Subject: New hydraulic rescue spreader

Hello,

We equip fire brigades. Their crews want one hand-held hydraulic rescue spreader that forces crashed cars open and can also cut and pull, so that they carry one tool to the wreck and not three. Please design it for 500 a year.

The closed tips go into a door gap and must open to at least 360 mm, with 40 kN at the tips over the whole opening. The tool must cut 30 mm mild steel bar. With our chain set, whose pins need 16 mm holes, it must pull with 40 kN over at least 250 mm.

It runs from our 700 bar pumps, which never stop between strokes and should idle then. Our coaxial coupler half comes with an adaptor that has two G1/8 ports. The operator controls the tool with the thumb of a gloved hand. When he lets go, it must stop and hold its load.

One person carries it, so 25 kg is the limit. With the tips closed, and leaving out any hose, it has to fit a locker 950 mm long and 300 mm wide. The carrying handle must stand a 500 N jerk. Expect rain, mud and broken glass, from -20 to 55 °C. We want 1,000 strokes at full load without a crack.

We aim at a works cost of 3,000 euros, with no more than 60,000 euros of tooling. We have a general machine shop with welding and sheet metal work. Our regular suppliers cover castings, forgings, extrusions, heat treatment, coatings, plastics, rubber, springs and hydraulic components.

Please send us a proposal with the points you can't meet marked clearly.

Regards,
Purchasing, rescue equipment

**Design reasoning**

**What the wreck asks of the tool**

Three jobs load the same two blades. Spreading needs 40 kN at the tips. Cutting a 30 mm bar needs about 707 mm² × 300 MPa = 212 kN near the pivot. Pulling needs 40 kN at the chain holes. The worst case for the structure is a stall at 700 bar, with all the ram force in the linkage.

**One ram, two blades**

A single cylinder behind the pivot pushes a clevis, and a pair of flat links runs from it to an ear on each blade. The side forces of the two link pairs cancel in the clevis.

A rack on the rod with toothed sectors on the blades would give a steadier lever. But each sector would be about 18 mm wide and take 152 kN. Even at module 10 one tooth would see 152,000 / (18 × 10 × 0.32) = 2,600 MPa. Links and 22 mm pins carry the load on plain round surfaces, so links win.

**Which way gets the full piston**

The bore is 75 mm and the rod 40 mm. With the 10 mm feed tube taken off, 700 bar gives 304 kN outwards and 216 kN inwards. Outwards closes the blades. A 30 mm bar settles about 60 mm from the pivot, where the ram's lever is 57 mm: 304 × 57 / 60 = 290 kN before friction. A 65 mm bore would leave 215 kN, which friction brings below the 212 kN needed.

Turned round, the full area would spread. That would help at full opening, but the cut would fall to 216 × 57 / 60 = 205 kN. I give the cut the full area. The spreading force then misses 40 kN at the end of the opening, and will until the ears are moved.

The stroke is 82 mm and swings each blade 49°. With the noses about 270 mm from the pivot, the tips open to about 415 mm. The piston lands 0.2 mm after the tips meet, so closing the empty tool hardly strains the blades.

**Blades and pivot**

The blades are 42CrMo4 at 52 HRC, 21 mm thick, and cross on one pivot bolt. The tips are 42 mm thick, so they meet face to face. Tooth roots on the back are rounded to R5, because the blade bends there.

When the edge stalls near the pivot, the bar pushes each blade sideways with 333 kN and the links add 150 kN. Between the blades the 34 mm bolt then shears at up to 483,000 / 878 mm² = 550 MPa, so it is hardened to 48 HRC. The lock nut draws the fork's cheeks in and sets the play between the shear faces. A nipple in the bolt's head greases both blade bores.

**A light body that holds 700 bar**

Barrel and fork are one piece of aluminium 7075-T6. It holds about 1.25 litres of metal, 3.5 kg; the same shape in steel would weigh 6 kg more and take the tool past 25 kg. At 500 a year and with the tooling limit, it is turned and milled from bar, with no forging die. The bore is hard anodised.

At its thinnest, under the thread's run-out, the barrel has a hoop stress of about 280 MPa at the bore, and 320 MPa at the overload valves' 800 bar, against a yield of some 440 MPa. The front chamber also needs oil. A long drilling in the barrel wall would about triple the local stress of some 210 MPa, past yield. So a fixed tube in the end of the cylinder feeds the hollow rod instead.

The valve head plugs the barrel. A steel cap nut on an M100 × 2 thread clamps it by its flange.

**A thumb that can let go**

A star wheel ahead of the rear grip turns a rotary valve 22° each way. In the middle the valve joins supply to return, and the pump idles. A spring brings the wheel back.

The rotor runs with 0.005 mm of play and would leak, so it can't hold a load. Two ball check valves do that. Supply pressure on one side shifts a pilot piston, which lifts the opposite ball to let that chamber drain. Trapped oil that heat or a settling load takes past 800 bar leaves through two overload valves, and a relief valve opens at about 20 bar if the return is blocked.

**Hands, hoses and knocks**

A loop of 18 mm steel tube runs round the body and leaves about 50 mm for a gloved hand in front. An orange rubber guard covers the links and ears, where fingers could be crushed. A mouth that ended behind the pivot bolt's head would leave their front 6 mm bare. So the sides reach about 5 mm past them, and the mouth is cut out round the bolt's head and nut. The opened blades clear the sides by about 6 mm. When the ears move, the guard must follow them.

The coupler hangs on a short hose tail. Fixed rigidly behind the grip, it would add 115 mm to 840 mm and miss the locker.

**Making 500 a year**

- Blades are cut from plate, milled, hardened and then ground, which asks for grinding stock on the shear face and bores.
- Links and the handle bracket are laser cut, so they stay flat.
- Pins, bolt, rod and valve parts are turned. The fitted ones are ground, most of them after hardening.
- Only guard, boot, dust cap, wheel and grip need moulds. They have draft, or rubber that strips off its core.
- Seals, hoses, coupler, overload valves, balls, plugs and fasteners are bought in standard sizes.

**Order of assembly**

1. Fit the rod seals in the body, and lay the clevis with its links in the fork.
2. Push the piston in from the rear and screw it onto the clevis.
3. Add blades, thrust washers and pivot bolt, then pin the links to the ears.
4. Slide the guard on from the rear and screw on the handle, which traps it.
5. Fit the valve head, cap nut, check valves and relief valve.
6. Add stem with rotor, spring, wheel and drive pin, then hoses, grip, boot, coupler and dust cap.

**Check against the brief**

- Opening 360 mm: met, about 415 mm over the noses and nearly 400 mm between their inner edges. Closed, the noses are about 20 mm across and 42 mm thick; whether they enter a door gap has to be tried on cars.
- Spreading 40 kN throughout: **missed**. Closed, the very noses have 49 kN before friction. Fully open they have 216 × 21 / 167 = 27 kN. Teeth 25 mm further in have 33 kN, and an estimated 29 kN with friction. At the noses the force falls below 40 kN from about 330 mm of opening, and sooner with friction. The ears must sit further forward on the blades, for a longer lever late in the opening, and further out, because forward alone weakens the start. Their place has to be worked out so that the noses keep 40 kN after friction from closed to 360 mm, and may cost stroke, length and width.
- Cutting 30 mm bar: met by calculation, 290 kN before friction against 212 kN; to be tested. The notch also admits a 40 mm bar, which needs about 377 kN and gets 274 kN. The handbook, still to be written, must therefore limit cutting to 30 mm mild steel bar.
- Pulling: met, with 16 mm chain holes, 294 mm of travel, and 56 kN before friction at its weakest, fully open.
- Pump and coupler: met, with an open middle position and G1/8 hose ends.
- Stop and hold: **missed** for cold and mud, and to be tested. The spring's estimated 0.46 Nm has little in hand over 0.39 Nm of seal drag. Cold or mud could keep the blades moving, so the spring must be stronger, sized on the drag measured at 700 bar and -20 °C with mud in the wheel; the thumb will have to push harder. Whether a gloved one still can isn't shown; the force at the wheel's rim must be worked out and tried.
- Locker: met as modelled, 840 × 244 mm; to be checked again with the moved ears and the guard round them, for which 110 mm of length and 56 mm of width are left.
- Mass 25 kg: met by estimate at about 21 kg; to be weighed with the moved ears and the stronger hub and bolt, for which 4 kg is left. Blades, fork and linkage take much of it.
- Handle 500 N: met by calculation for a pull at the loop's middle, with 140 MPa in the tube against a yield of 355 MPa, and 130 MPa of shear in its bracket against some 205 MPa. Near a corner one side takes more, at worst double; that is still to be worked out, and may call for a thicker bracket.
- Weather and temperature: to be tested.
- 1,000 full strokes: **missed** by the low estimate, and to be tested. The weak spots are the edge of the blade's pivot bore, estimated at 600 to 1,600 strokes, and the fillet under the bolt's head. The hub needs more steel round that bore and the bolt a larger fillet, until even the low estimate for each, worked out with the moved ears, clears 1,000 strokes; that costs mass and perhaps cutting force. The model below still has the old hub, bolt, spring and ears, and all must be put right, with the guard fitted to the moved ears, before a crew gets the tool.
- Cost: not costed, so neither the 3,000 euros of works cost nor the 60,000 euros of tooling is shown; parts and the five moulds need quotes before release. Bar and plate without dies, laser-cut flat parts and bought hydraulic items serve it.

One thing the brief doesn't limit: a full stroke takes 1,257 mm² × 82 mm = 103 cm³ from the pump's tank. The smallest pump should be checked for that, and for more if the moved ears lengthen the stroke.

design.py (build123d, millimetres) builds the pieces and their assembly, and ends with product, the parts list, where each made piece names the folder of its shop programs. Its other words: bodies: what moves as one, the first standing still; joins: how the copies of a body hold; joints: a tree, each at 0 in the pose drawn; holds_by: the pair that keeps a setting, or hand, or load; stops: copies that meet at the end of a range; loops: pins that close a linkage; followers: pushed along until they touch; springs: their two ends; order: each copy with the way it comes from, and how far; show: about six seconds of the product at work; stands: false if it is held, hung or bolted down; window: a spring in windows of both bodies; yearly: how many are made in a year; spec: the ratings, loads, sizes and flows of such a product; tolerances: datums, sizes and fits that matter, by piece. Part 1 of 2:

FILE: design.py
"""Hose-fed hydraulic rescue spreader-cutter for 700 bar. Heights are measured from the blades' pivot."""
from functools import cache
from math import acos, atan2, cos, degrees, dist, hypot, pi, radians, sin, sqrt, tan

from build123d import *


BAR, SPREADING_FORCE = 700, 41500
PIVOT_HEIGHT = 914
PIVOT_D, JOURNAL_D, PIN_D = 34, 30, 22  # the bolt steps down in the front cheek
FIT, LAPPED = 0.04, 0.005  # running play on a diameter

# Blade: it lies flat, with its shear face down and the pivot at the origin
BLADE_T, HUB_T, HUB_R, SHEAR_Z = 21, 18.5, 40, 0.05
EAR, EAR_R, EAR_T = (88, -35), 21, 18
HEEL = (111, -20)
BACK_FROM, BACK_TO, BACK_TEETH = (101, 16), (62, 138), 11
NECK_CRESTS, SHOULDER_CRESTS = [(60, 149), (59, 160)], [(58, 169), (58, 181), (58, 195)]
TIP_CRESTS = [SHOULDER_CRESTS[-1], (50, 207), (43, 217), (37, 227), (32, 235), (28, 242), (24, 249), (20, 256)]
BACK_DEPTH, BACK_ROOT_R = 0.26, 5  # depth as a share of the pitch; shallow and round where the blade bends most
TIP_DEPTH, TIP_ROOT_R = 0.4, 3.2  # round roots
JAW_X, JAW_FROM, JAW_TO, NOSE, NOSE_R = 2.5, 228, 263, [(12, 267), (5, 271)], 5
JAW_TEETH, JAW_PITCH, JAW_DEPTH = 11, 3, 1
EDGE_X, EDGE_TO, NOTCH_R, NOTCH_DEPTH = -3, 196, 20, 1.7  # the notch at the root holds a bar of 40
SERRATIONS, SERRATION_FROM, SERRATION_PITCH, SERRATION_R, SERRATION_DEPTH = 13, 69, 9.5, 6.5, 1.5
BEVEL_X, BEVEL_FROM, BEVEL_TO = -7, 64, 186  # foot of the 45 degree bevel
TIP_HOLE, TIP_HOLE_D = (28, 206), 16
TIP_STEP, TIP_STEP_R = [(JAW_X, JAW_FROM + JAW_PITCH + JAW_DEPTH), (25, 188), (62, 197)], 3  # the step blends into the shoulder tooth, clear of the roots
BOSS_STEP = [(122, -1), (38, 29), (64, -65)]
RECESS_R, RECESS_LINE = 52.5, [(49.5, 16.5), (92, -20)]
POCKET, POCKET_R, POCKET_DEPTH = [(25, 171), (25, 60), (51, 45), (65, 14), (85, 22), (42, 171)], 7, 4
FLOOR_R = 1.5
RELIEF, RELIEF_R, RELIEF_DEPTH = [(11, 176), (8, 58), (24, 36), (94, 9), (55, 137), (50, 191)], 6, 1

# Linkage: a pair of flat links joins each ear to the clevis
LINK_L, LINK_W, LINK_T, LINK_R, LINK_PLAY = 96, 27, 10, 20, 0.2
STACK_T = EAR_T + 2 * (LINK_T + LINK_PLAY)
CLEVIS_X, CLEVIS_R, CLEVIS_BASE, CLEVIS_FOOT, FOOT_T, WEB_R = 20.5, 22, 29, 40, 6, 3
SHANK_D, SHANK_L, FINE_PITCH, UNDERCUT_R = 30, 30, 2, 2.5  # M30 x 2, tightened to 600 Nm and thread locked
STOPPER_D, STOPPER_L = 13, 14  # the end of the shank shuts the hollow rod
CIRCLIP_D, CIRCLIP_T, CIRCLIP_GROOVE = 21, 1.2, 1.3  # DIN 471, for a shaft of 22
PIN_GRIP = STACK_T + 0.2
PIN = [(PIN_D + 5, -3), (PIN_D + 5, 0), (PIN_D - FIT, 0), (PIN_D - FIT, PIN_GRIP + 2.8), (PIN_D - 1.5, PIN_GRIP + 3.5)]


def clevis_height(opening):
    """Height of the clevis pins when each blade has opened by so many degrees."""
    ear = Vector(EAR).rotate(Axis.Z, -opening)
    return ear.Y - sqrt(LINK_L**2 - (ear.X - CLEVIS_X) ** 2)


def undercut(d, shoulder, way):
    """The neck between a fine thread and its shoulder. A third number rounds a corner."""
    return [(d, shoulder + 7 * way), (d - 3, shoulder + 4.2 * way), (d - 3, shoulder, UNDERCUT_R)]


CLEVIS_Z = clevis_height(0)
SHUT = degrees(atan2(JAW_X, JAW_TO))  # the tips meet
SHUT_TRAVEL = clevis_height(-SHUT) - CLEVIS_Z
LINK_ANGLE = degrees(atan2(EAR[1] - CLEVIS_Z, EAR[0] - CLEVIS_X))

# Piston with its hollow rod: z = 0 at its rear face
BORE_D, ROD_D, PISTON_T, ROD_L, TUBE_D, TUBE_BORE, OILWAY_D, GLAND_PLAY = 75, 40, 22, 136.5, 10, 4, 4, 0.1
BORE_R = 3  # the blind end of the bore is rounded, and the piston chamfered to clear it
PISTON_Z = CLEVIS_Z - CLEVIS_BASE - ROD_L
ROD_OUTSIDE = [(ROD_D - 1, ROD_L), (ROD_D - FIT, ROD_L - 1.5), (ROD_D - FIT, PISTON_T + 1.5), (ROD_D + 3, PISTON_T), (BORE_D - GLAND_PLAY - 2 * BORE_R, PISTON_T),
               (BORE_D - GLAND_PLAY, PISTON_T - BORE_R), (BORE_D - GLAND_PLAY, 1.5), (BORE_D - 1.1, 1), (38, 1), (36, 0)]
# Grooves are (root diameter, lower edge, width)
PISTON_SEAL, TUBE_SEAL, PISTON_BAND = (64, 13, 4.2), (14.9, 3, 2.2), (72, 4, 5.6)  # the seals' grooves to ISO 7425
ROD_BORE, ROD_BORE_FROM, ROD_TAP_TO, SOCKET_FLOOR, PISTON_HOLES_R = 12, 10, ROD_L - SHANK_L - 3.5, ROD_L - SHANK_L - 7, 25
TUBE_GLAND = [(TUBE_D + 1, 0), (TUBE_D + GLAND_PLAY, 1), (TUBE_D + GLAND_PLAY, ROD_BORE_FROM - 0.35)]
ROD_MOUTH = [(SHANK_D + 2, ROD_L), (SHANK_D + 0.4, ROD_L - 0.8), (SHANK_D + 0.4, ROD_L - 7), (SHANK_D, ROD_L - 7.2)]  # plain round the shank's neck
STOPPER_SEAT = [(STOPPER_D + 1, SOCKET_FLOOR), (STOPPER_D, SOCKET_FLOOR - 1.5), (STOPPER_D, SOCKET_FLOOR - 8)]
PISTON_VALVE_L, HEAD_VALVE_L = 16, 20  # overload valves, M8 x 1: from the rod side to the piston side, and from there to the return line

# Body
FORK_D, FORK_TOP, FORK_FLAT, FORK_BEVEL, FLAT_END, FORK_CORNER = 96, 38, 42, 3, -180, [(30, 38), (49, 19)]
FLAT_END_R = 4
SHIM_D, SHIM_BORE, SHIM_T = 72, PIVOT_D + 0.4, 1
SLOT_W = 2 * (HUB_T + SHIM_T) + 0.1
STEP_ROOM = SLOT_W / 2 + 4  # the wide part of the pivot hole ends here, clear of the bolt's step
CRANK_W, CRANK_TOP, SLOT_ROOT, SLOT_R = 49, -45, -217, 10.5  # room for the links
BARREL_D, BARREL_TOP, BARREL_END, THREAD_TOP = 100, -190, -364, -344  # M100 x 2 at the rear, thread locked
BORE_TOP = round(PISTON_Z + PISTON_T + SHUT_TRAVEL + 0.2, 1)  # the piston lands just after the tips meet, so shutting them strains nothing
BODY_OUTSIDE = [(FORK_D - 2, FORK_TOP), (FORK_D, FORK_TOP - 1), (FORK_D, BARREL_TOP + 7), (BARREL_D, BARREL_TOP),
                (BARREL_D, BARREL_END + 1.5), (BARREL_D - 3, BARREL_END)]
BODY_INSIDE = [(BORE_D + 2, BARREL_END), (BORE_D, BARREL_END + 2.5), (BORE_D, BORE_TOP, BORE_R), (ROD_D + 5, BORE_TOP),
               (ROD_D + 5, BORE_TOP + 4), (ROD_D + GLAND_PLAY, BORE_TOP + 5.5), (ROD_D + GLAND_PLAY, SLOT_ROOT + 3)]
RUNOUT_D, RUNOUT_Z, RUNOUT_R = BARREL_D - 3, THREAD_TOP + 3, 4  # the thread runs out in a round groove
ROD_SEAL, ROD_BAND, WIPER = (ROD_D + 8, BORE_TOP + 7, 6.3), (ROD_D + 3, BORE_TOP + 15.5, 5.6), (ROD_D + 6, SLOT_ROOT - 6, 4)  # ISO 5597 for the seal
BACKUP_T = 1.5

# Pivot bolt: z = 0 under its head
NUT_D, NUT_AF, WASHER_T, BOLT_L = 24, 36, 4, 118  # M24 x 2
BOLT_HEAD, BOLT_HEAD_D = 20, 50  # two flats take the same spanner as the nut, and clear the guard
BOLT_STEP, BOLT_SHOULDER = FORK_FLAT + 20, 2 * FORK_FLAT - 2
BOLT_STEP_R, BOLT_HEAD_R = 4, 2  # fillets at the step and under the head
BOLT_NECK = undercut(NUT_D, BOLT_SHOULDER, 1)
BOLT = [(NUT_D - 3, BOLT_L), (NUT_D, BOLT_L - 1.5), *BOLT_NECK, (JOURNAL_D - 2, BOLT_SHOULDER), (JOURNAL_D - FIT, BOLT_SHOULDER - 1),
        (JOURNAL_D - FIT, BOLT_STEP + 2, BOLT_STEP_R), (PIVOT_D - FIT, BOLT_STEP), (PIVOT_D - FIT, 0, BOLT_HEAD_R),
        (BOLT_HEAD_D, 0), (BOLT_HEAD_D, 1.5 - BOLT_HEAD), (BOLT_HEAD_D - 3, -BOLT_HEAD)]
CENTRE_D, GREASE_D, GREASE_AT = 5, 6, 13  # a nipple in the head feeds each blade's bore, so far from the shear faces
GREASE_BEARINGS = (150, 45)  # front and rear outlet lie on the bent bolt's neutral axis; it is fitted with its flats level, either way up

# Valve head and cap nut: z = 0 at the head's rear face
HEAD_Z, HEAD_L, NECK_D, FLANGE_D, FLANGE_T = -420, 70, 84, 96, 11
CLOCK = -20  # the valve's turn against the fork
FLANGE_TOP = BARREL_END - HEAD_Z
LEDGE = FLANGE_TOP - FLANGE_T
THROAT_D, THROAT_R = NECK_D - 6, 3.5  # a round undercut behind the flange
HEAD_OUTSIDE = [(NECK_D - 2, 0), (NECK_D, 1), (NECK_D, LEDGE), (FLANGE_D, LEDGE), (FLANGE_D, FLANGE_TOP), (BORE_D - FIT, FLANGE_TOP),
                (BORE_D - FIT, HEAD_L - 1.5), (BORE_D - 1.5, HEAD_L)]
HEAD_SEAL = (70.2, FLANGE_TOP + 4, 5.5)
CAP_FROM, CAP_TO, CAP_D = 27, 78, 123
CAP_OUTSIDE = [(107, CAP_TO), (110, CAP_TO - 1.5), (CAP_D, 52), (CAP_D, 48), (CAP_D - 4, 44), (90, CAP_FROM)]
CAP_NECK = [(BARREL_D, LEDGE + 6.6), (BARREL_D + 0.6, LEDGE + 6), (BARREL_D + 0.6, LEDGE, 2)]
CAP_INSIDE = [(BARREL_D + 1, CAP_TO), (BARREL_D, CAP_TO - 0.5), *CAP_NECK, (NECK_D + 1.2, LEDGE), (NECK_D + 0.2, LEDGE - 0.5), (NECK_D + 0.2, CAP_FROM)]
OPEN_TRAVEL = HEAD_Z + HEAD_L - PISTON_Z

# Transfer tube, which feeds the rod side: z = 0 at its shoulder
TUBE_SOCKET, TUBE_L, TUBE_THREAD, TUBE_THREAD_L, KEY_AF, KEY_DEPTH = 8, 98.5, 8, 10, 4, 4  # M8 x 1, thread locked
TUBE = [(TUBE_THREAD - 1.4, -TUBE_THREAD_L), (TUBE_THREAD, 0.7 - TUBE_THREAD_L), (TUBE_THREAD, 0), (TUBE_D - 1, 0), (TUBE_D - FIT, 0.8),
        (TUBE_D - FIT, TUBE_L - 2), (TUBE_D - 1.4, TUBE_L)]
TUBE_RELIEF, FOOT_SEAL = (TUBE_THREAD - 1.4, -2, 2), (7.6, 3, 2)

# Check and relief valves: places are radii from the tool's axis
CHECK_Z, CHECK_PORTS, RELIEF_PORT, CROSS_Z = 17, (0, 180), 270, 32
PILOT_D, PILOT_L, PILOT_NOSE_D, PILOT_REACH = 9, 16, 2, 19.8
SEAT_D, SEAT_BORE, SEAT_AT, SEAT_L, SEAT_NOSE_D, SEAT_NOSE, BALL_D, FEED_AT = 12, 4, 15.5, 5.5, 7, 10, 8, 23.3
PORT_THREAD, PORT_PITCH, PORT_TAP_TO, PORT_SEAL_D, PORT_FACE, PORT_FACE_D = 14, 1.5, 25.6, 15.2, 40.5, 19  # M14 x 1.5
CHECK_NOSE, CHECK_END, CHECK_HEAD_D, SPRING_D, SPRING_ROOM, CHECK_FLOOR, CHECK_AF = 28.3, 47.5, 18, 6, 6.4, 38, 6
SEAT_FACE, CAGE_D, CAGE_BORE = SEAT_AT + SEAT_L, 11, 8.6  # the plug's cage guides the ball and clamps the seat, with 25 Nm and thread lock
CHECK_SEAL, COLLAR_AT = (12, 36, 2.8), 38.8
CHECK_PLUG = [(CAGE_D, SEAT_FACE), (CAGE_D, CHECK_NOSE - 1), (PORT_THREAD - 2, CHECK_NOSE), (PORT_THREAD, CHECK_NOSE + 1), (PORT_THREAD, COLLAR_AT),
              (PORT_SEAL_D - FIT, COLLAR_AT), (PORT_SEAL_D - FIT, PORT_FACE + 0.5), (CHECK_HEAD_D, PORT_FACE + 0.5),
              (CHECK_HEAD_D, CHECK_END - 0.5), (CHECK_HEAD_D - 1, CHECK_END)]
RELIEF_NOSE, RELIEF_FLOOR, RELIEF_END, RELIEF_FACE = 27.8, 36, 39, 37
VENT_W, VENT_DEPTH = 3, 2.5  # a slot across the screw's nose lets the oil past the lifted ball
RELIEF_SCREW = [(PORT_THREAD - 2, RELIEF_NOSE), (PORT_THREAD, RELIEF_NOSE + 1), (PORT_THREAD, RELIEF_END - 1), (PORT_THREAD - 2, RELIEF_END)]
CHECK_WIRE, CHECK_FREE, RELIEF_WIRE, RELIEF_FREE = 0.6, 15, 0.9, 10.2  # the relief valve lifts at 20 bar in the return line
PILOT = [(PILOT_NOSE_D - 0.6, PILOT_REACH), (PILOT_NOSE_D, PILOT_REACH - 0.3), (PILOT_NOSE_D, PILOT_L / 2 + 0.7), (PILOT_NOSE_D + 1.4, PILOT_L / 2),
         (PILOT_D - 1, PILOT_L / 2), (PILOT_D - 2 * LAPPED, PILOT_L / 2 - 0.5)]
SEAT = [(SEAT_NOSE_D, SEAT_NOSE), (SEAT_NOSE_D, SEAT_AT), (SEAT_D - 0.2, SEAT_AT), (SEAT_D + 0.05, SEAT_AT + 0.8), (SEAT_D + 0.05, SEAT_FACE)]


def ball_gap(mouth):
    """From the centre of a ball to the round mouth that it sits in."""
    return sqrt(BALL_D**2 - mouth**2) / 2


BALL_AT = SEAT_FACE + ball_gap(SEAT_BORE)
CHECK_LIFT, RELIEF_LIFT = (nose - ball_gap(SPRING_ROOM) - BALL_AT for nose in (CHECK_NOSE, RELIEF_NOSE))
PILOT_TRAVEL = SEAT_NOSE - PILOT_L / 2
CHECK_SPRING_AT, RELIEF_SPRING_AT = (BALL_AT + ball_gap(SPRING_D - 2 * wire) for wire in (CHECK_WIRE, RELIEF_WIRE))

# Valve stem and rotor: z = 0 at the stem's front face
STEM_D, STEM_L, STEM_FLANGE_D, STEM_FLANGE_T, DRAFT = 42, 85, 76, 5, 0.6
WHEEL_T, WHEEL_Z = 20, -STEM_FLANGE_T - 0.5
GRIP_Z = WHEEL_Z - WHEEL_T - 0.8
TAPER = 2 * tan(radians(DRAFT))
STEM_END_D = STEM_D - TAPER * (STEM_L + GRIP_Z)
STEM_OUTSIDE = [(STEM_END_D - 1, -STEM_L), (STEM_END_D, 0.5 - STEM_L), (STEM_D, GRIP_Z), (STEM_D, -STEM_FLANGE_T), (STEM_FLANGE_D - 0.1, -STEM_FLANGE_T),
                (STEM_FLANGE_D - 0.1, -0.5), (STEM_FLANGE_D - 1.1, 0)]
ROTOR_D, ROTOR_L, ROTOR_BORE_L, GALLERY_R, PLUG_D, PLUG_L = 16, 59, 65, 13, 5, 5
PORTS = {"A": (0, -50.5), "P": (90, -40), "B": (180, -50.5), "T": (270, -62)}  # bearing and height of each line at the rotor
BALANCE = [(bearing, PORTS["A"][1]) for bearing in (240, 300)]  # drilled across the bore, they leave pockets that balance ports A and B
ROTOR = [(ROTOR_D - 1, -ROTOR_L), (ROTOR_D - LAPPED, 0.5 - ROTOR_L), (ROTOR_D - LAPPED, -1.5), (ROTOR_D - 1, -1)]
THRUST_SEAT_D, THRUST_FLOOR = BALL_D + 0.1, -BALL_D - 0.1  # a ball on the axis takes the thrust of the return oil
ROTOR_MOUTH = [(ROTOR_D + 1, 0), (ROTOR_D + 1, -19), (ROTOR_D, -20.5)]  # the seal passes the slot unsqueezed
ROTOR_SEAL, DRAIN, SUPPLY, DRAIN_D = (12.7, -24.7, 2.7), (14, -29, 2), (10, -42.5, 5), 3
FLUTE_D, FLUTE_AT, FLUTE_L, SUPPLY_FLUTE, RETURN_FLUTE = 8, 10.5, 12, -53, -ROTOR_L - 1
DRIVE_D, DRIVE_AF, DRIVE_SHOULDER, DRIVE_END, DRIVE_Z, WHEEL_TURN = 6, 3, 4, 42.5, -15, 22  # the pin is screwed into the rotor, M5, thread locked
DRIVE_PIN = [(4, -5), (5, -4.5), (5, DRIVE_SHOULDER - 0.3), (DRIVE_D, DRIVE_SHOULDER), (DRIVE_D, DRIVE_END)]
DRIVE_RELIEF = (3.8, DRIVE_SHOULDER - 2.3, 2)
DRIVE_SLOT_W, DRIVE_SLOT_FLOOR, DRIVE_SLOT_L = 7, 5.5, 21.1
CENTRING_D, CENTRING_WIRE, CENTRING_L, CENTRING_FREE, CENTRING_AT, CENTRING_PLAY, WINDOW_W = 9.5, 1, 26, 38, 27, 0.5, 12
SCREW_R, SCREW_BEARINGS, GRIP_SCREW_BEARINGS, GRIP_SCREW_Z = 28.5, (40, 140, 215, 325), (45, 135), -62
PORT_RING_D, PORT_RING_DEPTH = 7.5, 1.2
M5_CORE, M5_HOLE_L, M5_TAP_L = 4.2, 16, 13
HOSE_AT, BSP_D, BSP_CORE, BSP_PITCH, BSP_L, BSP_RING = 11, 9.73, 8.8, 0.907, 8, (10.4, 16, 2)  # G1/8 ports, ISO 228 and ISO 1179-1
BSP_RING_T = BSP_RING[2]

# Wheel, grip and hose tail
WHEEL_D, LOBES, SCALLOP_D, SCALLOP_AT, WALL, RIB_T = 86, 6, 22, 48, 2.5, 2
GRIP_L, GRIP_D, FLARE_D, FLARE_L, GRIP_RIBS, GRIP_RIB_D = 128, 47, 58, 14, 12, 4
HOSE_D, HOSE_BORE, HOSE_L, FERRULE_D, FITTING_AF, FITTING_L = 12, 4.8, 290, 15, 14, 36
ADAPTOR_Z = HEAD_Z + STEM_FLANGE_T - STEM_L - HOSE_L
ADAPTOR, ADAPTOR_L, COUPLER_D, COUPLER_L, NOSE_D, NOSE_L = (34, 44, 14), 43, 32, 24, 28, 48
BOOT_ROWS = [(87, 23, 47, 10), (58, 30, 51, 10.5), (56, 32, 53, 11), (30, 38, 56, 11.5), (28, 40, 58, 12), (2, 45, 60, 12.5),
             (0, 47, 62, 13), (-13, 48, 62, 13.5), (-ADAPTOR_L, 40, 50, 17)]  # z, width, depth, corner
BOOT_MOUTH, STRETCH = (18, 41, 8), 0.06
DUST_CAP_D, DUST_CAP_L, DUST_BEAD_D = 35, 57, 38

# Guard and handle
GUARD_TOP, GUARD_END, GUARD_WALL, GUARD_D = -8, -218, 2.75, BARREL_D + 5
MOUTH_CUT_W, MOUTH_CUT_END, MOUTH_CUT_R = 56, -22, 5  # room for the pivot bolt's head and nut
WING_X, WING_Y, WING_R, WING_BLEND, FUNNEL_TOP, FUNNEL_END = 122, 30, 11, 22, -37, -139
HANDLE_Z, HANDLE_X, HANDLE_R, HANDLE_D, HANDLE_WALL = -150, 86, 54, 18, 1.5
HANDLE_FRONT, HANDLE_BACK, HANDLE_LEAN = -170, 15, 6  # from the bracket; the loop leans toward the blades, and leaves 50 for a gloved hand
BRACKET_H, BRACKET_T, BRACKET_PAD, SPACER_D, SPACER_L, M6_CLEAR = 20, 8, 44, 12, 10.5, 6.6
HANDLE_SCREWS = [(x, z) for x in (13, -13) for z in (13, -13)]


def polar(radius, bearing, z=0):
    return (radius * cos(radians(bearing)), radius * sin(radians(bearing)), z)


def hole(at, along, d, depth, **more):
    return dict(at=at, along=along, d=d, depth=depth, **more)


def radial(radius, bearing, z, d, depth, **more):
    return hole(polar(radius, bearing, z), polar(-1, bearing), d, depth, **more)


def valve_seat(at, along, length, reach):
    """The hole for an overload valve, and the oilway beyond it."""
    return [hole(at, along, 7, length + 1, tap=8, pitch=1, tap_depth=length - 1), hole(at, along, OILWAY_D, reach)]


UP, DOWN = (0, 0, 1), (0, 0, -1)
PISTON_VALVE_AT, HEAD_VALVE_AT = (PISTON_HOLES_R, 0, 1), polar(GALLERY_R, PORTS["T"][0], HEAD_L)
HEAD_HOLES = [
    *[hole((x, 0, HEAD_L), DOWN, OILWAY_D, HEAD_L - CHECK_Z - 5) for x in (FEED_AT, -FEED_AT)],
    hole((FEED_AT, 0, HEAD_L), DOWN, PLUG_D, PLUG_L + 0.5),
    radial(NECK_D / 2, 0, CROSS_Z, OILWAY_D, NECK_D / 2 - 1),
    radial(NECK_D / 2, 0, CROSS_Z, PLUG_D, PLUG_L + 0.5),
    *valve_seat(HEAD_VALVE_AT, DOWN, HEAD_VALVE_L, HEAD_L - CHECK_Z - 3)]

STEM_HOLES = [
    *[hole(polar(GALLERY_R, PORTS[line][0]), DOWN, OILWAY_D, 1.5 - PORTS["A"][1]) for line in "ABT"],
    *[hole(polar(GALLERY_R, PORTS[line][0], -STEM_L), UP, OILWAY_D, STEM_L + PORTS["P"][1] + 1.5) for line in "PT"],
    *[radial(STEM_D / 2, *port, OILWAY_D, 15) for port in PORTS.values()],
    *[radial(STEM_D / 2, *port, OILWAY_D, (STEM_D + ROTOR_D) / 2 + 1) for port in BALANCE],
    *[radial(STEM_D / 2, *port, PLUG_D, PLUG_L + 0.5) for port in (*PORTS.values(), *BALANCE)],
    *[hole((0, y, -STEM_L), UP, BSP_CORE, BSP_L + 4, tap=BSP_D, pitch=BSP_PITCH, tap_depth=BSP_L + 2) for y in (HOSE_AT, -HOSE_AT)],
    *[radial(STEM_D / 2, bearing, GRIP_SCREW_Z, 3.3, 10.2, tap=4, tap_depth=8.8) for bearing in GRIP_SCREW_BEARINGS],
    *[hole(polar(SCREW_R, bearing, -STEM_FLANGE_T), UP, 5.5, STEM_FLANGE_T + 2, countersink=11.4) for bearing in SCREW_BEARINGS]]
SEAT_HOLES = [radial(SEAT_NOSE_D / 2, 0, GALLERY_R, 2.5, SEAT_NOSE_D + 1)]
CAGE_HOLES = [radial(CAGE_D / 2, 0, FEED_AT + 0.5, 3.5, CAGE_D + 1)]
ROD_HOLES = [radial(ROD_D / 2, 90, PISTON_T + 4, OILWAY_D, ROD_D / 2), *valve_seat(PISTON_VALVE_AT, UP, PISTON_VALVE_L, PISTON_T),
             *[hole(polar(PISTON_HOLES_R, 45 + 90 * k, 1), UP, 8, 8) for k in range(4)]]  # a pin spanner screws the piston onto the clevis
BOLT_HOLES = [hole((0, 0, -BOLT_HEAD), UP, 7, 10, tap=8, pitch=1, tap_depth=8), hole((0, 0, -BOLT_HEAD), UP, GREASE_D, BOLT_HEAD + FORK_FLAT + GREASE_AT + 1.5),
              *[radial(PIVOT_D / 2, bearing, FORK_FLAT + z, 3, PIVOT_D / 2) for bearing, z in zip(GREASE_BEARINGS, (GREASE_AT, -GREASE_AT))]]
CAP_HOLES = [radial(CAP_D / 2, 90, 50, 6, 4)]  # for a hook spanner
ROTOR_HOLES = [radial(ROTOR_D / 2, 90, DRIVE_Z, DRIVE_D + 0.1, ROTOR_D / 2 - DRIVE_SHOULDER), radial(ROTOR_D / 2, 90, DRIVE_Z, M5_CORE, ROTOR_D + 4, tap=5, tap_depth=ROTOR_D + 2),
               radial(ROTOR_D / 2, 270, DRAIN[1] + DRAIN[2] / 2, 1.5, 8)]
WHEEL_HOLES = [radial(WHEEL_D / 2, 90, DRIVE_Z - WHEEL_Z, DRIVE_D + 0.1, 24)]
GRIP_SCREW_R = (GRIP_D + TAPER * (GRIP_Z - GRIP_SCREW_Z)) / 2
GRIP_HOLES = [radial(GRIP_SCREW_R, bearing, GRIP_SCREW_Z - GRIP_Z, 4.5, 6) for bearing in GRIP_SCREW_BEARINGS]


def turned(*corners):
    """A solid about Z through (diameter, z) corners."""
    with BuildPart() as part:
        with BuildSketch(Plane.XZ) as section:
            Polygon(*[(d / 2, z) for d, z, *_ in corners], align=None)
            for d, z, radius in (corner for corner in corners if len(corner) == 3):
                fillet(section.vertices().sort_by_distance((d / 2, z))[0], radius)
        revolve(axis=Axis.Z)
    return part.part


def shaft(profile):
    """A profile of (diameter, z) corners, solid to the axis."""
    return turned((0, profile[0][1]), *profile, (0, profile[-1][1]))


def ring(d1, d2, z, width):
    return turned((d1, z), (d2, z), (d2, z + width), (d1, z + width))


def groove(surface_d, root_d, z, width):
    return ring(surface_d + (1 if surface_d > root_d else -1), root_d, z, width)


def hexagon(across_flats, z, height):
    with BuildPart() as part:
        with BuildSketch(Plane.XY.offset(z)):
            RegularPolygon(across_flats / 2, 6, major_radius=False)
        extrude(amount=height)
    return part.part


def drilled(holes):
    """The metal that a table of holes takes away."""
    cuts = []
    for h in holes:
        d, sink = h["d"], h.get("countersink")
        mouth = [(sink, -0.01), (d, (sink - d) / 2)] if sink else [(d, -1)]
        if "tap" in h:
            mouth = [(h["tap"], -1), (h["tap"], h["tap_depth"]), (d, h["tap_depth"])]
        cuts.append(Plane(h["at"], z_dir=h["along"]) * turned((0, mouth[0][1]), *mouth, (d, h["depth"]), (0, h["depth"] + 0.3 * d)))
    return cuts


def rounded(corners, radius):
    with BuildSketch() as sketch:
        Polygon(*corners, align=None)
        fillet(sketch.vertices(), radius)
    return sketch.face()


def toothed(crests, depth):
    """Crests, with a root between each two."""
    points = [crests[0]]
    for (x0, y0), (x1, y1) in zip(crests, crests[1:]):
        points += [((x0 + x1) / 2 - depth * (y1 - y0), (y0 + y1) / 2 + depth * (x1 - x0)), (x1, y1)]
    return points


def on_circle(centre, radius, bearing):
    return tuple(Vector(centre) + polar(radius, bearing))[:2]


@cache
def blade_outline():
    step = (Vector(BACK_TO) - Vector(BACK_FROM)) / BACK_TEETH
    back = toothed([tuple(Vector(BACK_FROM) + step * k)[:2] for k in range(BACK_TEETH + 1)] + NECK_CRESTS, BACK_DEPTH)
    shoulder, tip = toothed(SHOULDER_CRESTS, BACK_DEPTH), toothed(TIP_CRESTS, TIP_DEPTH)
    belly = degrees(atan2(EAR[1], EAR[0]) - atan2(sqrt(hypot(*EAR) ** 2 - (HUB_R - EAR_R) ** 2), HUB_R - EAR_R))
    notch = degrees(acos((EDGE_X + NOTCH_DEPTH - NOTCH_R) / (HUB_R + NOTCH_R)))
    root, lip = on_circle((0, 0), HUB_R, notch), on_circle(polar(HUB_R + NOTCH_R, notch), NOTCH_R, degrees(acos(1 - NOTCH_DEPTH / NOTCH_R)))
    hub, ear_in, ear_out = on_circle((0, 0), HUB_R, belly), on_circle(EAR, EAR_R, belly), on_circle(EAR, EAR_R, -15)
    with BuildSketch() as sketch:
        with BuildLine():
            Polyline(ear_out, HEEL, *back, *shoulder, *tip[1:], *NOSE, (JAW_X, JAW_TO), (JAW_X, JAW_FROM), (EDGE_X, EDGE_TO), lip)
            RadiusArc(lip, root, NOTCH_R)
            ThreePointArc(root, (-HUB_R, 0), hub)
            Line(hub, ear_in)
            RadiusArc(ear_in, ear_out, -EAR_R)
        make_face()
        for corners, radius in ((back[1::2] + shoulder[1::2], BACK_ROOT_R), (tip[1::2], TIP_ROOT_R), (NOSE, NOSE_R)):
            fillet([v for v in sketch.vertices() if any(dist((v.X, v.Y), c) < 0.01 for c in corners)], radius)
        with Locations([(EDGE_X + SERRATION_DEPTH - SERRATION_R, SERRATION_FROM + k * SERRATION_PITCH) for k in range(SERRATIONS)]):
            Circle(SERRATION_R, mode=Mode.SUBTRACT)
    return sketch.face()


def beyond(step):
    """What lies beyond a step of the shear face."""
    first, corner, last = map(Vector, step)
    with BuildSketch() as sketch:
        Polygon(*[tuple(corner + (first - corner) * a + (last - corner) * b)[:2] for a, b in ((0, 0), (0, 3), (3, 3), (3, 0))], align=None)
        fillet(sketch.vertices().sort_by_distance(corner)[0], 6)
    return sketch.face()


def hub_recess():
    with BuildSketch() as sketch:
        Circle(RECESS_R)
        Polygon((0, -75), (RECESS_LINE[1][0], -75), *RECESS_LINE[::-1], (0, 0), align=None)
    return sketch.face()


def link_recess():
    with BuildSketch() as sketch:
        with Locations((EAR[0], EAR[1] - LINK_R * sqrt(2))):
            RectangleRounded(4 * LINK_R + 4, 4 * LINK_R + 4, LINK_R + 2, rotation=45)
    return sketch.face()


def sunk(face, floor, way, radius=FLOOR_R):
    """The metal that a pocket with a rounded floor takes away."""
    with BuildPart() as room:
        extrude(Pos(0, 0, floor) * face, BLADE_T + 1, way)
        fillet(room.edges().group_by(Axis((0, 0, 0), way))[0], radius)
    return room.part


def make_blade():
    with BuildPart() as blade:
        extrude(blade_outline(), BLADE_T, both=True)
        for y, step, radius in ((BEVEL_TO + 100, TIP_STEP, TIP_STEP_R), (-BEVEL_FROM, BOSS_STEP, FLOOR_R)):
            add(sunk((Pos(0, y) * Face.make_rect(900, 400) - beyond(step)).face(), SHEAR_Z, DOWN, radius), mode=Mode.SUBTRACT)
        extrude(Pos(0, 0, -EAR_T / 2) * beyond(BOSS_STEP), BLADE_T, DOWN, mode=Mode.SUBTRACT)
        for recess, floor in ((hub_recess(), HUB_T), (link_recess(), EAR_T / 2), (rounded(POCKET, POCKET_R), BLADE_T - POCKET_DEPTH)):
            add(sunk(recess, floor, UP), mode=Mode.SUBTRACT)
        add(sunk(rounded(RELIEF, RELIEF_R), RELIEF_DEPTH, DOWN), mode=Mode.SUBTRACT)
        # Bevel of the cutting edge
        with Locations((BEVEL_X, BEVEL_FROM), (BEVEL_X, BEVEL_TO)):
            add(turned((0, 0), (2 * BLADE_T + 2, BLADE_T + 1), (0, BLADE_T + 1)), mode=Mode.SUBTRACT)
        with BuildSketch(Plane.XZ.offset(-BEVEL_TO)):
            Polygon((BEVEL_X, 0), (BEVEL_X + BLADE_T + 1, BLADE_T + 1), (BEVEL_X, BLADE_T + 1), align=None)
        extrude(amount=BEVEL_TO - BEVEL_FROM, mode=Mode.SUBTRACT)
        # Gripping teeth of the jaw, and the holes
        with BuildSketch():
            with Locations([(JAW_X, JAW_FROM + (k + 1) * JAW_PITCH) for k in range(JAW_TEETH)]):
                RegularPolygon(JAW_DEPTH, 4)
            for at, d in (((0, 0), PIVOT_D), (EAR, PIN_D), (TIP_HOLE, TIP_HOLE_D)):
                with Locations(at):
                    Circle(d / 2)
        extrude(amount=BLADE_T + 1, both=True, mode=Mode.SUBTRACT)
    return blade.part


def link_outline():
    with BuildSketch() as sketch:
        Rectangle(LINK_L, LINK_W, align=(Align.MIN, Align.CENTER))
        with Locations((0, 0), (LINK_L, 0)):
            Circle(LINK_R)
        fillet([v for v in sketch.vertices() if abs(abs(v.Y) - LINK_W / 2) < 0.01], LINK_R)
    return sketch.face()


def make_link():
    with BuildPart() as link:
        extrude(link_outline(), LINK_T, UP)
        with Locations((0, 0), (LINK_L, 0)):
            Hole(PIN_D / 2)
    return link.part


def clevis_outline():
    foot = (CLEVIS_FOOT / 2 - CLEVIS_X, -CLEVIS_BASE)
    flank = degrees(atan2(foot[1], foot[0]) + acos(CLEVIS_R / hypot(*foot)))
    with BuildSketch() as sketch:
        SlotCenterToCenter(2 * CLEVIS_X, 2 * CLEVIS_R)
        x, y = on_circle((CLEVIS_X, 0), CLEVIS_R, flank)
        Polygon((x, y), (-x, y), (-CLEVIS_FOOT / 2, -CLEVIS_BASE), (CLEVIS_FOOT / 2, -CLEVIS_BASE), align=None)
    return sketch.face()


SHANK_END = -CLEVIS_BASE - SHANK_L
STOPPER_END = SHANK_END - STOPPER_L
SHANK_NECK = undercut(SHANK_D, -CLEVIS_BASE, -1)
SHANK = [(STOPPER_D - 1, STOPPER_END), (STOPPER_D - 0.1, STOPPER_END + 0.5), (STOPPER_D - 0.1, SHANK_END), (SHANK_D - 3, SHANK_END),
         (SHANK_D, SHANK_END + 1.5), *SHANK_NECK, (SHANK_D + 4, -CLEVIS_BASE)]
STOPPER_SEAL = (10.6, STOPPER_END + 1.5, 3.6)


def make_clevis():
    with BuildPart() as clevis:
        extrude(Plane.XZ * clevis_outline(), CLEVIS_FOOT / 2, both=True)
        # Above its foot it is a web as thick as the ears, with a link on each side
        with BuildSketch(Plane.YZ):
            with Locations([(side * (EAR_T + CLEVIS_FOOT) / 2, FOOT_T - CLEVIS_BASE) for side in (1, -1)]):
                RectangleRounded(CLEVIS_FOOT, LINK_L, WEB_R, align=(Align.CENTER, Align.MIN))
        extrude(amount=LINK_L, both=True, mode=Mode.SUBTRACT)
        with Locations(Plane.XZ), Locations((CLEVIS_X, 0), (-CLEVIS_X, 0)):
            Hole(PIN_D / 2)
        add(shaft(SHANK + [(SHANK_D + 4, 1 - CLEVIS_BASE)]) - groove(STOPPER_D, *STOPPER_SEAL))
    return clevis.part


def make_link_pin():
    with BuildPart() as pin:
        add(shaft(PIN))
        add(groove(PIN_D, CIRCLIP_D, PIN_GRIP, CIRCLIP_GROOVE), mode=Mode.SUBTRACT)
    return pin.part


def make_pivot_bolt():
    with BuildPart() as bolt:
        add(shaft(BOLT))
        add(drilled(BOLT_HOLES), mode=Mode.SUBTRACT)
        Box(2 * BOLT_HEAD_D, NUT_AF, 3 * BOLT_L, mode=Mode.INTERSECT)
        add(turned((0, BOLT_L), (CENTRE_D, BOLT_L), (0, BOLT_L - CENTRE_D * cos(radians(30)))), mode=Mode.SUBTRACT)
    return bolt.part


def make_thrust_washer():
    with BuildPart() as washer:
        with BuildSketch():
            Circle(SHIM_D / 2)
            Circle(SHIM_BORE / 2, mode=Mode.SUBTRACT)
        extrude(amount=SHIM_T)
    return washer.part


def fork_slot():
    """The slot between the cheeks, across (Y) and along (Z) the body."""
    with BuildSketch() as sketch:
        with Locations((0, (CRANK_TOP + SLOT_ROOT) / 2)):
            RectangleRounded(CRANK_W, CRANK_TOP - SLOT_ROOT, SLOT_R)
        Rectangle(SLOT_W, 2 * (2 * SLOT_R - CRANK_TOP))
    return sketch.face()


def make_body():
    with BuildPart() as body:
        add(shaft(BODY_OUTSIDE))
        add(shaft(BODY_INSIDE), mode=Mode.SUBTRACT)
        add([groove(ROD_D, *g) for g in (ROD_SEAL, ROD_BAND, WIPER)], mode=Mode.SUBTRACT)
        with Locations((0, 0, RUNOUT_Z)):
            Torus(RUNOUT_D / 2 + RUNOUT_R, RUNOUT_R, mode=Mode.SUBTRACT)
        extrude(Plane.YZ * fork_slot(), BARREL_D, both=True, mode=Mode.SUBTRACT)
        with BuildSketch(Plane.YZ):
            with Locations([(side * (FORK_FLAT + 10), FLAT_END) for side in (1, -1)]):
                RectangleRounded(20, FORK_TOP - FLAT_END + FLAT_END_R, FLAT_END_R, align=(Align.CENTER, Align.MIN))
            with Locations([(side * (FORK_FLAT + 10), FORK_TOP) for side in (1, -1)]):
                RegularPolygon(FORK_BEVEL + 10, 4)
        extrude(amount=BARREL_D, both=True, mode=Mode.SUBTRACT)
        with BuildSketch(Plane.XZ):
            Polygon(*FORK_CORNER, (FORK_CORNER[1][0], FORK_TOP), align=None)
            mirror(about=Plane.YZ)
            Circle(JOURNAL_D / 2)
        extrude(amount=BARREL_D, both=True, mode=Mode.SUBTRACT)
        with BuildSketch(Plane.XZ.offset(STEP_ROOM)):
            Circle(PIVOT_D / 2)
        extrude(amount=-BARREL_D, mode=Mode.SUBTRACT)
        with Locations(Plane((0, FORK_FLAT, 0), z_dir=(0, 1, 0))):
            CounterSinkHole(PIVOT_D / 2, PIVOT_D / 2 + BOLT_HEAD_R, FORK_FLAT, 90)  # room for the fillet under the bolt's head
        with Locations(Plane.XZ.offset(-FORK_FLAT)), Locations([(x, HANDLE_Z + z) for x, z in HANDLE_SCREWS]):
            Cylinder(3, FORK_FLAT, mode=Mode.SUBTRACT)  # M6
    return body.part


def make_piston_rod():
    with BuildPart() as rod:
        add(shaft(ROD_OUTSIDE))
        add(shaft([*TUBE_GLAND, (ROD_BORE, ROD_BORE_FROM), (ROD_BORE, STOPPER_SEAT[-1][1]), *STOPPER_SEAT[::-1],
                   (SHANK_D - FINE_PITCH, SOCKET_FLOOR), (SHANK_D - FINE_PITCH, ROD_TAP_TO), (SHANK_D, ROD_TAP_TO), *ROD_MOUTH[::-1]]), mode=Mode.SUBTRACT)
        add([groove(BORE_D, *PISTON_SEAL), groove(BORE_D, *PISTON_BAND), groove(TUBE_D, *TUBE_SEAL), *drilled(ROD_HOLES)], mode=Mode.SUBTRACT)
    return rod.part


def make_cap_nut():
    with BuildPart() as nut:
        add(turned(*CAP_OUTSIDE, *CAP_INSIDE[::-1]))
        add(drilled(CAP_HOLES), mode=Mode.SUBTRACT)
    return nut.part


def port(bearing):
    """The place of a valve in the head; its Z points outward."""
    return Pos(0, 0, CHECK_Z) * Rot(0, 0, bearing) * Rot(0, 90, 0)

def make_valve_head():
    seat = [(SEAT_D, SEAT_AT), (SEAT_D, SEAT_FACE + 0.5), (PORT_THREAD - PORT_PITCH, SEAT_FACE + 0.5), (PORT_THREAD - PORT_PITCH, PORT_TAP_TO), (PORT_THREAD, PORT_TAP_TO)]
    check = shaft([(PILOT_D, 0), (PILOT_D, SEAT_AT), *seat, (PORT_THREAD, CHECK_SEAL[1]), (PORT_SEAL_D, CHECK_SEAL[1]), (PORT_SEAL_D, PORT_FACE - 0.4), (PORT_SEAL_D + 0.8, PORT_FACE), (PORT_FACE_D, PORT_FACE), (PORT_FACE_D, NECK_D)])
    relief = shaft([(PILOT_D, SEAT_NOSE - 0.5), (PILOT_D, SEAT_AT), *seat, (PORT_THREAD, RELIEF_FACE), (PORT_FACE_D, RELIEF_FACE), (PORT_FACE_D, NECK_D)])
    socket = HEAD_L - TUBE_SOCKET
    with BuildPart() as head:
        add(shaft(HEAD_OUTSIDE))
        with Locations((0, 0, LEDGE - THROAT_R)):
            Torus(THROAT_D / 2 + THROAT_R, THROAT_R, mode=Mode.SUBTRACT)
        add([groove(BORE_D, *HEAD_SEAL), ring(0, STEM_FLANGE_D, 0, STEM_FLANGE_T)], mode=Mode.SUBTRACT)
        add(shaft([(TUBE_D + 1, HEAD_L), (TUBE_D, HEAD_L - 1), (TUBE_D, socket), (TUBE_THREAD, socket), (TUBE_THREAD, socket - TUBE_THREAD_L - 2),
                   (TUBE_THREAD - 1, socket - TUBE_THREAD_L - 2), (TUBE_THREAD - 1, CROSS_Z - 3)]), mode=Mode.SUBTRACT)
        add([*[port(bearing) * check for bearing in CHECK_PORTS], port(RELIEF_PORT) * relief, *drilled(HEAD_HOLES)], mode=Mode.SUBTRACT)
        with Locations([polar(GALLERY_R, PORTS[line][0], STEM_FLANGE_T) for line in "ABT"]):
            add(shaft([(PORT_RING_D, 0), (PORT_RING_D, PORT_RING_DEPTH), (OILWAY_D, PORT_RING_DEPTH), (OILWAY_D, CHECK_Z - STEM_FLANGE_T)]), mode=Mode.SUBTRACT)
        add(drilled([hole(polar(SCREW_R, bearing, STEM_FLANGE_T), UP, M5_CORE, M5_HOLE_L, tap=5, tap_depth=M5_TAP_L) for bearing in SCREW_BEARINGS]), mode=Mode.SUBTRACT)
    return head.part


def make_transfer_tube():
    with BuildPart() as tube:
        add(shaft(TUBE))
        Hole(TUBE_BORE / 2)
        add([groove(TUBE_THREAD, *TUBE_RELIEF), groove(TUBE_D, *FOOT_SEAL), hexagon(KEY_AF, TUBE_L - KEY_DEPTH, KEY_DEPTH)], mode=Mode.SUBTRACT)
    return tube.part


def make_pilot_piston():
    with BuildPart() as pilot:
        add(shaft(PILOT + [(d, -z) for d, z in PILOT[::-1]]))
    return pilot.part


def make_valve_seat():
    with BuildPart() as seat:
        add(shaft(SEAT))
        add([ring(0, SEAT_BORE, 0, PORT_FACE), *drilled(SEAT_HOLES)], mode=Mode.SUBTRACT)
    return seat.part


def make_check_plug():
    with BuildPart() as plug:
        add(shaft(CHECK_PLUG))
        add([groove(PORT_THREAD, *CHECK_SEAL), ring(0, SPRING_ROOM, CHECK_NOSE, CHECK_FLOOR - CHECK_NOSE)], mode=Mode.SUBTRACT)
        add([ring(0, CAGE_BORE, SEAT_FACE, CHECK_NOSE - SEAT_FACE), *drilled(CAGE_HOLES)], mode=Mode.SUBTRACT)
        add([hexagon(CHECK_AF, CHECK_END - KEY_DEPTH, KEY_DEPTH), ring(0, CHECK_AF, CHECK_END - KEY_DEPTH - 1, 1)], mode=Mode.SUBTRACT)
    return plug.part


def make_relief_screw():
    with BuildPart() as screw:
        add(shaft(RELIEF_SCREW))
        add([ring(0, SPRING_ROOM, RELIEF_NOSE, RELIEF_FLOOR - RELIEF_NOSE), hexagon(KEY_AF, RELIEF_FLOOR, RELIEF_END - RELIEF_FLOOR)], mode=Mode.SUBTRACT)
        with Locations((0, 0, RELIEF_NOSE)):
            Box(2 * PORT_THREAD, VENT_W, 2 * VENT_DEPTH, mode=Mode.SUBTRACT)
    return screw.part


def spring_window():
    with BuildSketch() as sketch:
        with Locations((0, -CENTRING_AT)):
            RectangleRounded(CENTRING_L, WINDOW_W, 1.5)
    return sketch.face()


def make_valve_stem():
    with BuildPart() as stem:
        add(shaft(STEM_OUTSIDE))
        add(shaft(ROTOR_MOUTH + [(ROTOR_D, -ROTOR_BORE_L)]), mode=Mode.SUBTRACT)
        add(drilled(STEM_HOLES), mode=Mode.SUBTRACT)
        extrude(spring_window(), STEM_FLANGE_T, DOWN, mode=Mode.SUBTRACT)
        with BuildSketch(Plane.XZ.offset(-DRIVE_SLOT_FLOOR)):
            with Locations((0, DRIVE_Z)):
                RectangleRounded(DRIVE_SLOT_L, DRIVE_SLOT_W, DRIVE_D / 2)
        extrude(amount=-STEM_D, mode=Mode.SUBTRACT)
    return stem.part


def make_valve_rotor():
    with BuildPart() as rotor:
        add(shaft(ROTOR))
        add([*[groove(ROTOR_D, *g) for g in (ROTOR_SEAL, DRAIN, SUPPLY)], ring(0, DRAIN_D, -ROTOR_L, ROTOR_L + DRAIN[1] + 2), *drilled(ROTOR_HOLES)], mode=Mode.SUBTRACT)
        add(ring(0, THRUST_SEAT_D, THRUST_FLOOR, BALL_D), mode=Mode.SUBTRACT)
        # Three supply and three return flutes in turn, so that the pressure on the rotor is balanced
        for z, first in ((SUPPLY_FLUTE, 30), (RETURN_FLUTE, 90)):
            with PolarLocations(FLUTE_AT, 3, first):
                add(ring(0, FLUTE_D, z, FLUTE_L), mode=Mode.SUBTRACT)
    return rotor.part


def make_drive_pin():
    with BuildPart() as pin:
        add(shaft(DRIVE_PIN))
        add([groove(5, *DRIVE_RELIEF), hexagon(DRIVE_AF, DRIVE_END - 3, 3), ring(0, DRIVE_AF, DRIVE_END - KEY_DEPTH, 1)], mode=Mode.SUBTRACT)
    return pin.part


def cone(d, z, height, slope):
    """A drafted round: d across at z, and wider by slope for each millimetre above."""
    return shaft([(d, z), (d + slope * height, z + height)])


def wheel_shape(wall):
    """The lobed outside of the wheel, or with a wall the room inside it."""
    with BuildPart() as shape:
        add(cone(WHEEL_D - 2 * wall, 0, wall - WHEEL_T, 2 * TAPER))
        with PolarLocations(SCALLOP_AT, LOBES):
            add(cone(SCALLOP_D + 2 * wall, 0, -WHEEL_T, -2 * TAPER), mode=Mode.SUBTRACT)
        fillet([e for e in shape.edges() if e.bounding_box().size.Z > WHEEL_T / 2 and hypot(e.center().X, e.center().Y) > WHEEL_D / 2 - wall - 1], 1.5)
    return shape.part


def make_star_wheel(holes=True):
    ledge = -WHEEL_Z - CENTRING_D - CENTRING_PLAY  # the centring spring lies on the low ribs, between the high ones
    with BuildPart() as wheel:
        add(wheel_shape(0) - wheel_shape(WALL))
        add(cone(STEM_D + 2 * WALL + 0.6, ledge, -WHEEL_T - ledge, -2 * TAPER))
        for x, top in ((CENTRING_L / 2 + RIB_T / 2, 0), (CENTRING_L / 6, ledge)):
            with BuildSketch(Plane.XY.offset(top)):
                with Locations((x, -WHEEL_D / 3), (-x, -WHEEL_D / 3)):
                    Rectangle(RIB_T, WHEEL_D / 2.5)
            extrude(amount=WHEEL_T + top - 1, dir=DOWN, taper=-DRAFT)
        add(wheel_shape(0), mode=Mode.INTERSECT)
        add(cone(STEM_D + 0.6, -WHEEL_T, WHEEL_T, 2 * TAPER), mode=Mode.SUBTRACT)
        if holes:
            add(drilled(WHEEL_HOLES), mode=Mode.SUBTRACT)
    return wheel.part


GRIP_SEAT, GRIP_WAIST = -STEM_L - GRIP_Z, FLARE_L - GRIP_L
GRIP_ROOM = [(STEM_D + 0.35, 0), (STEM_END_D + 0.35, GRIP_SEAT), (STEM_END_D + 2.5, GRIP_WAIST), (FLARE_D - 11, 6 - GRIP_L), (FLARE_D - 6, -GRIP_L)]


def grip_shape():
    waist_d = GRIP_D - TAPER * GRIP_WAIST
    with BuildPart() as shape:
        with BuildSketch(Plane.XZ):
            with BuildLine():
                side = Line((GRIP_D / 2, 0), (waist_d / 2, GRIP_WAIST))
                flare = TangentArc(side @ 1, (FLARE_D / 2, 2.5 - GRIP_L), tangent=side % 1)
                Polyline(flare @ 1, (FLARE_D / 2 + 0.05, -GRIP_L), (0, -GRIP_L), (0, 0), side @ 0)
            make_face()
        revolve(axis=Axis.Z)
        with PolarLocations(GRIP_D / 2 - 0.8, GRIP_RIBS):
            add(Rot(0, -DRAFT, 0) * cone(GRIP_RIB_D, 1, 2 - GRIP_L, -TAPER / 2))
        split(bisect_by=Plane.XY, keep=Keep.BOTTOM)
    return shape.part


def make_grip(holes=True):
    with BuildPart() as grip:
        add(grip_shape())
        add([shaft(GRIP_ROOM), *drilled(GRIP_HOLES if holes else [])], mode=Mode.SUBTRACT)
    return grip.part


def lofted(rows):
    with BuildPart() as shape:
        for z, *section in rows:
            with BuildSketch(Plane.XY.offset(z)):
                RectangleRounded(*section)
        loft(ruled=True)
    return shape.part


def boot_room():
    seat = [size * (1 - STRETCH) for size in ADAPTOR]
    return lofted([(BOOT_ROWS[0][0], *BOOT_MOUTH), (0, *seat), (-ADAPTOR_L, *seat)])


def make_boot():
    with BuildPart() as boot:
        add(lofted(BOOT_ROWS))
        add(boot_room(), mode=Mode.SUBTRACT)
    return boot.part


DUST_CAP = [(DUST_CAP_D - 1, 0), (DUST_CAP_D, -1), (DUST_CAP_D, 10 - DUST_CAP_L), (DUST_BEAD_D, 7 - DUST_CAP_L), (DUST_BEAD_D, 2 - DUST_CAP_L), (DUST_BEAD_D - 4, -DUST_CAP_L)]
DUST_CAP_ROOM = [(NOSE_D + 1, 0), (NOSE_D - 0.5, -2), (NOSE_D - 0.5, 4 - DUST_CAP_L)]


def make_dust_cap():
    with BuildPart() as cap:
        add(shaft(DUST_CAP))
        add(shaft(DUST_CAP_ROOM), mode=Mode.SUBTRACT)
    return cap.part


def guard_section(z, wall):
    """The guard's outline at a height: a circle at the collar, which grows two flat wings toward the mouth."""
    ease = lambda t: 0 if t < -12 else t if t > 12 else (t + 12) ** 2 / 48
    share = (ease(z - FUNNEL_END) - ease(z - FUNNEL_TOP)) / (FUNNEL_TOP - FUNNEL_END)
    r, x, y, corner = GUARD_D / 2 - wall, WING_X - wall, WING_Y - wall, WING_R - wall
    blend = (sqrt((GUARD_D / 2 + WING_BLEND) ** 2 - (WING_Y + WING_BLEND) ** 2), WING_Y + WING_BLEND)
    wing = [(x, 0), (x, (y - corner) / 2), *[on_circle((x - corner, y - corner), corner, a) for a in (0, 30, 60, 90)],
            *[(x - corner - (x - corner - blend[0]) * f, y) for f in (0.15, 0.4, 0.7, 1)], on_circle(blend, WING_BLEND + wall, 247)]
    collar = [polar(r, a)[:2] for a in (0, 8, 16, 20, 24, 27, 29, 31, 33, 35.5, 39.5)]
    quarter = [(cx + share * (wx - cx), cy + share * (wy - cy)) for (cx, cy), (wx, wy) in zip(collar, wing)] + [polar(r, a)[:2] for a in (45, 53, 64, 77)]
    half = quarter + [(0, r)] + [(-u, v) for u, v in quarter[:0:-1]]
    points = [(u, v, z) for u, v in half] + [(-u, -v, z) for u, v in half]
    return Wire([Edge.make_spline(points, periodic=True, parameters=list(range(len(points) + 1)))])


@cache
def guard_shape(wall):
    return Solid.make_loft([guard_section(GUARD_END + (GUARD_TOP - GUARD_END) * k / 22, wall) for k in range(23)])


def guard_holes():
    return [Pos(x, GUARD_D / 2, HANDLE_Z + z) * Rot(90, 0, 0) * ring(0, SPACER_D, -60, 70) for x, z in HANDLE_SCREWS]


def make_guard():
    with BuildPart() as guard:
        add(guard_shape(0))
        add([guard_shape(GUARD_WALL), *guard_holes()], mode=Mode.SUBTRACT)
        with BuildSketch(Plane.XZ):
            with Locations((0, GUARD_TOP)):
                RectangleRounded(MOUTH_CUT_W, 2 * (GUARD_TOP - MOUTH_CUT_END), MOUTH_CUT_R)
        extrude(amount=GUARD_D, both=True, mode=Mode.SUBTRACT)
    return guard.part


def make_handle():
    with BuildPart() as handle:
        with BuildLine() as path:
            FilletPolyline((-HANDLE_X, HANDLE_BACK), (-HANDLE_X, HANDLE_FRONT), (HANDLE_X, HANDLE_FRONT), (HANDLE_X, HANDLE_BACK), radius=HANDLE_R)
        with BuildSketch(Plane((-HANDLE_X, HANDLE_BACK, 0), z_dir=(0, -1, 0))):
            Circle(HANDLE_D / 2)
            Circle(HANDLE_D / 2 - HANDLE_WALL, mode=Mode.SUBTRACT)
        sweep(path=path.wire())
    return handle.part


def make_handle_bracket():
    with BuildPart() as bracket:
        with BuildSketch() as sketch:
            Rectangle(2 * HANDLE_X - HANDLE_D / 2 - 2, BRACKET_H)
            Rectangle(BRACKET_PAD, BRACKET_PAD)
            fillet([v for v in sketch.vertices() if abs(v.X) < BRACKET_PAD], 5)
            for places, d in (([(side * (HANDLE_X + 0.5), 0) for side in (1, -1)], HANDLE_D + 1.2), (HANDLE_SCREWS, M6_CLEAR)):
                with Locations(places):
                    Circle(d / 2, mode=Mode.SUBTRACT)
        extrude(amount=BRACKET_T)
    return bracket.part


def make_handle_spacer():
    with BuildPart() as spacer:
        add(ring(M6_CLEAR, SPACER_D, 0, SPACER_L))
    return spacer.part


def make_coil(d, wire, length):
    return ring(d - 2 * wire, d, 0, length)  # the room that the coils take


# Bought parts
EXPANDED = 1.008  # the sleeve of a sealing plug bites into its hole


def make_o_ring(bore, cord):
    with BuildPart() as o_ring:
        Torus((bore + cord) / 2, cord / 2)
    return o_ring.part


def make_split_ring(d1, d2, width):
    with BuildPart() as band:
        add(ring(d1, d2, 0, width))
        Box(d2, 1, 3 * width, align=(Align.MIN, Align.CENTER, Align.CENTER), mode=Mode.SUBTRACT)
    return band.part
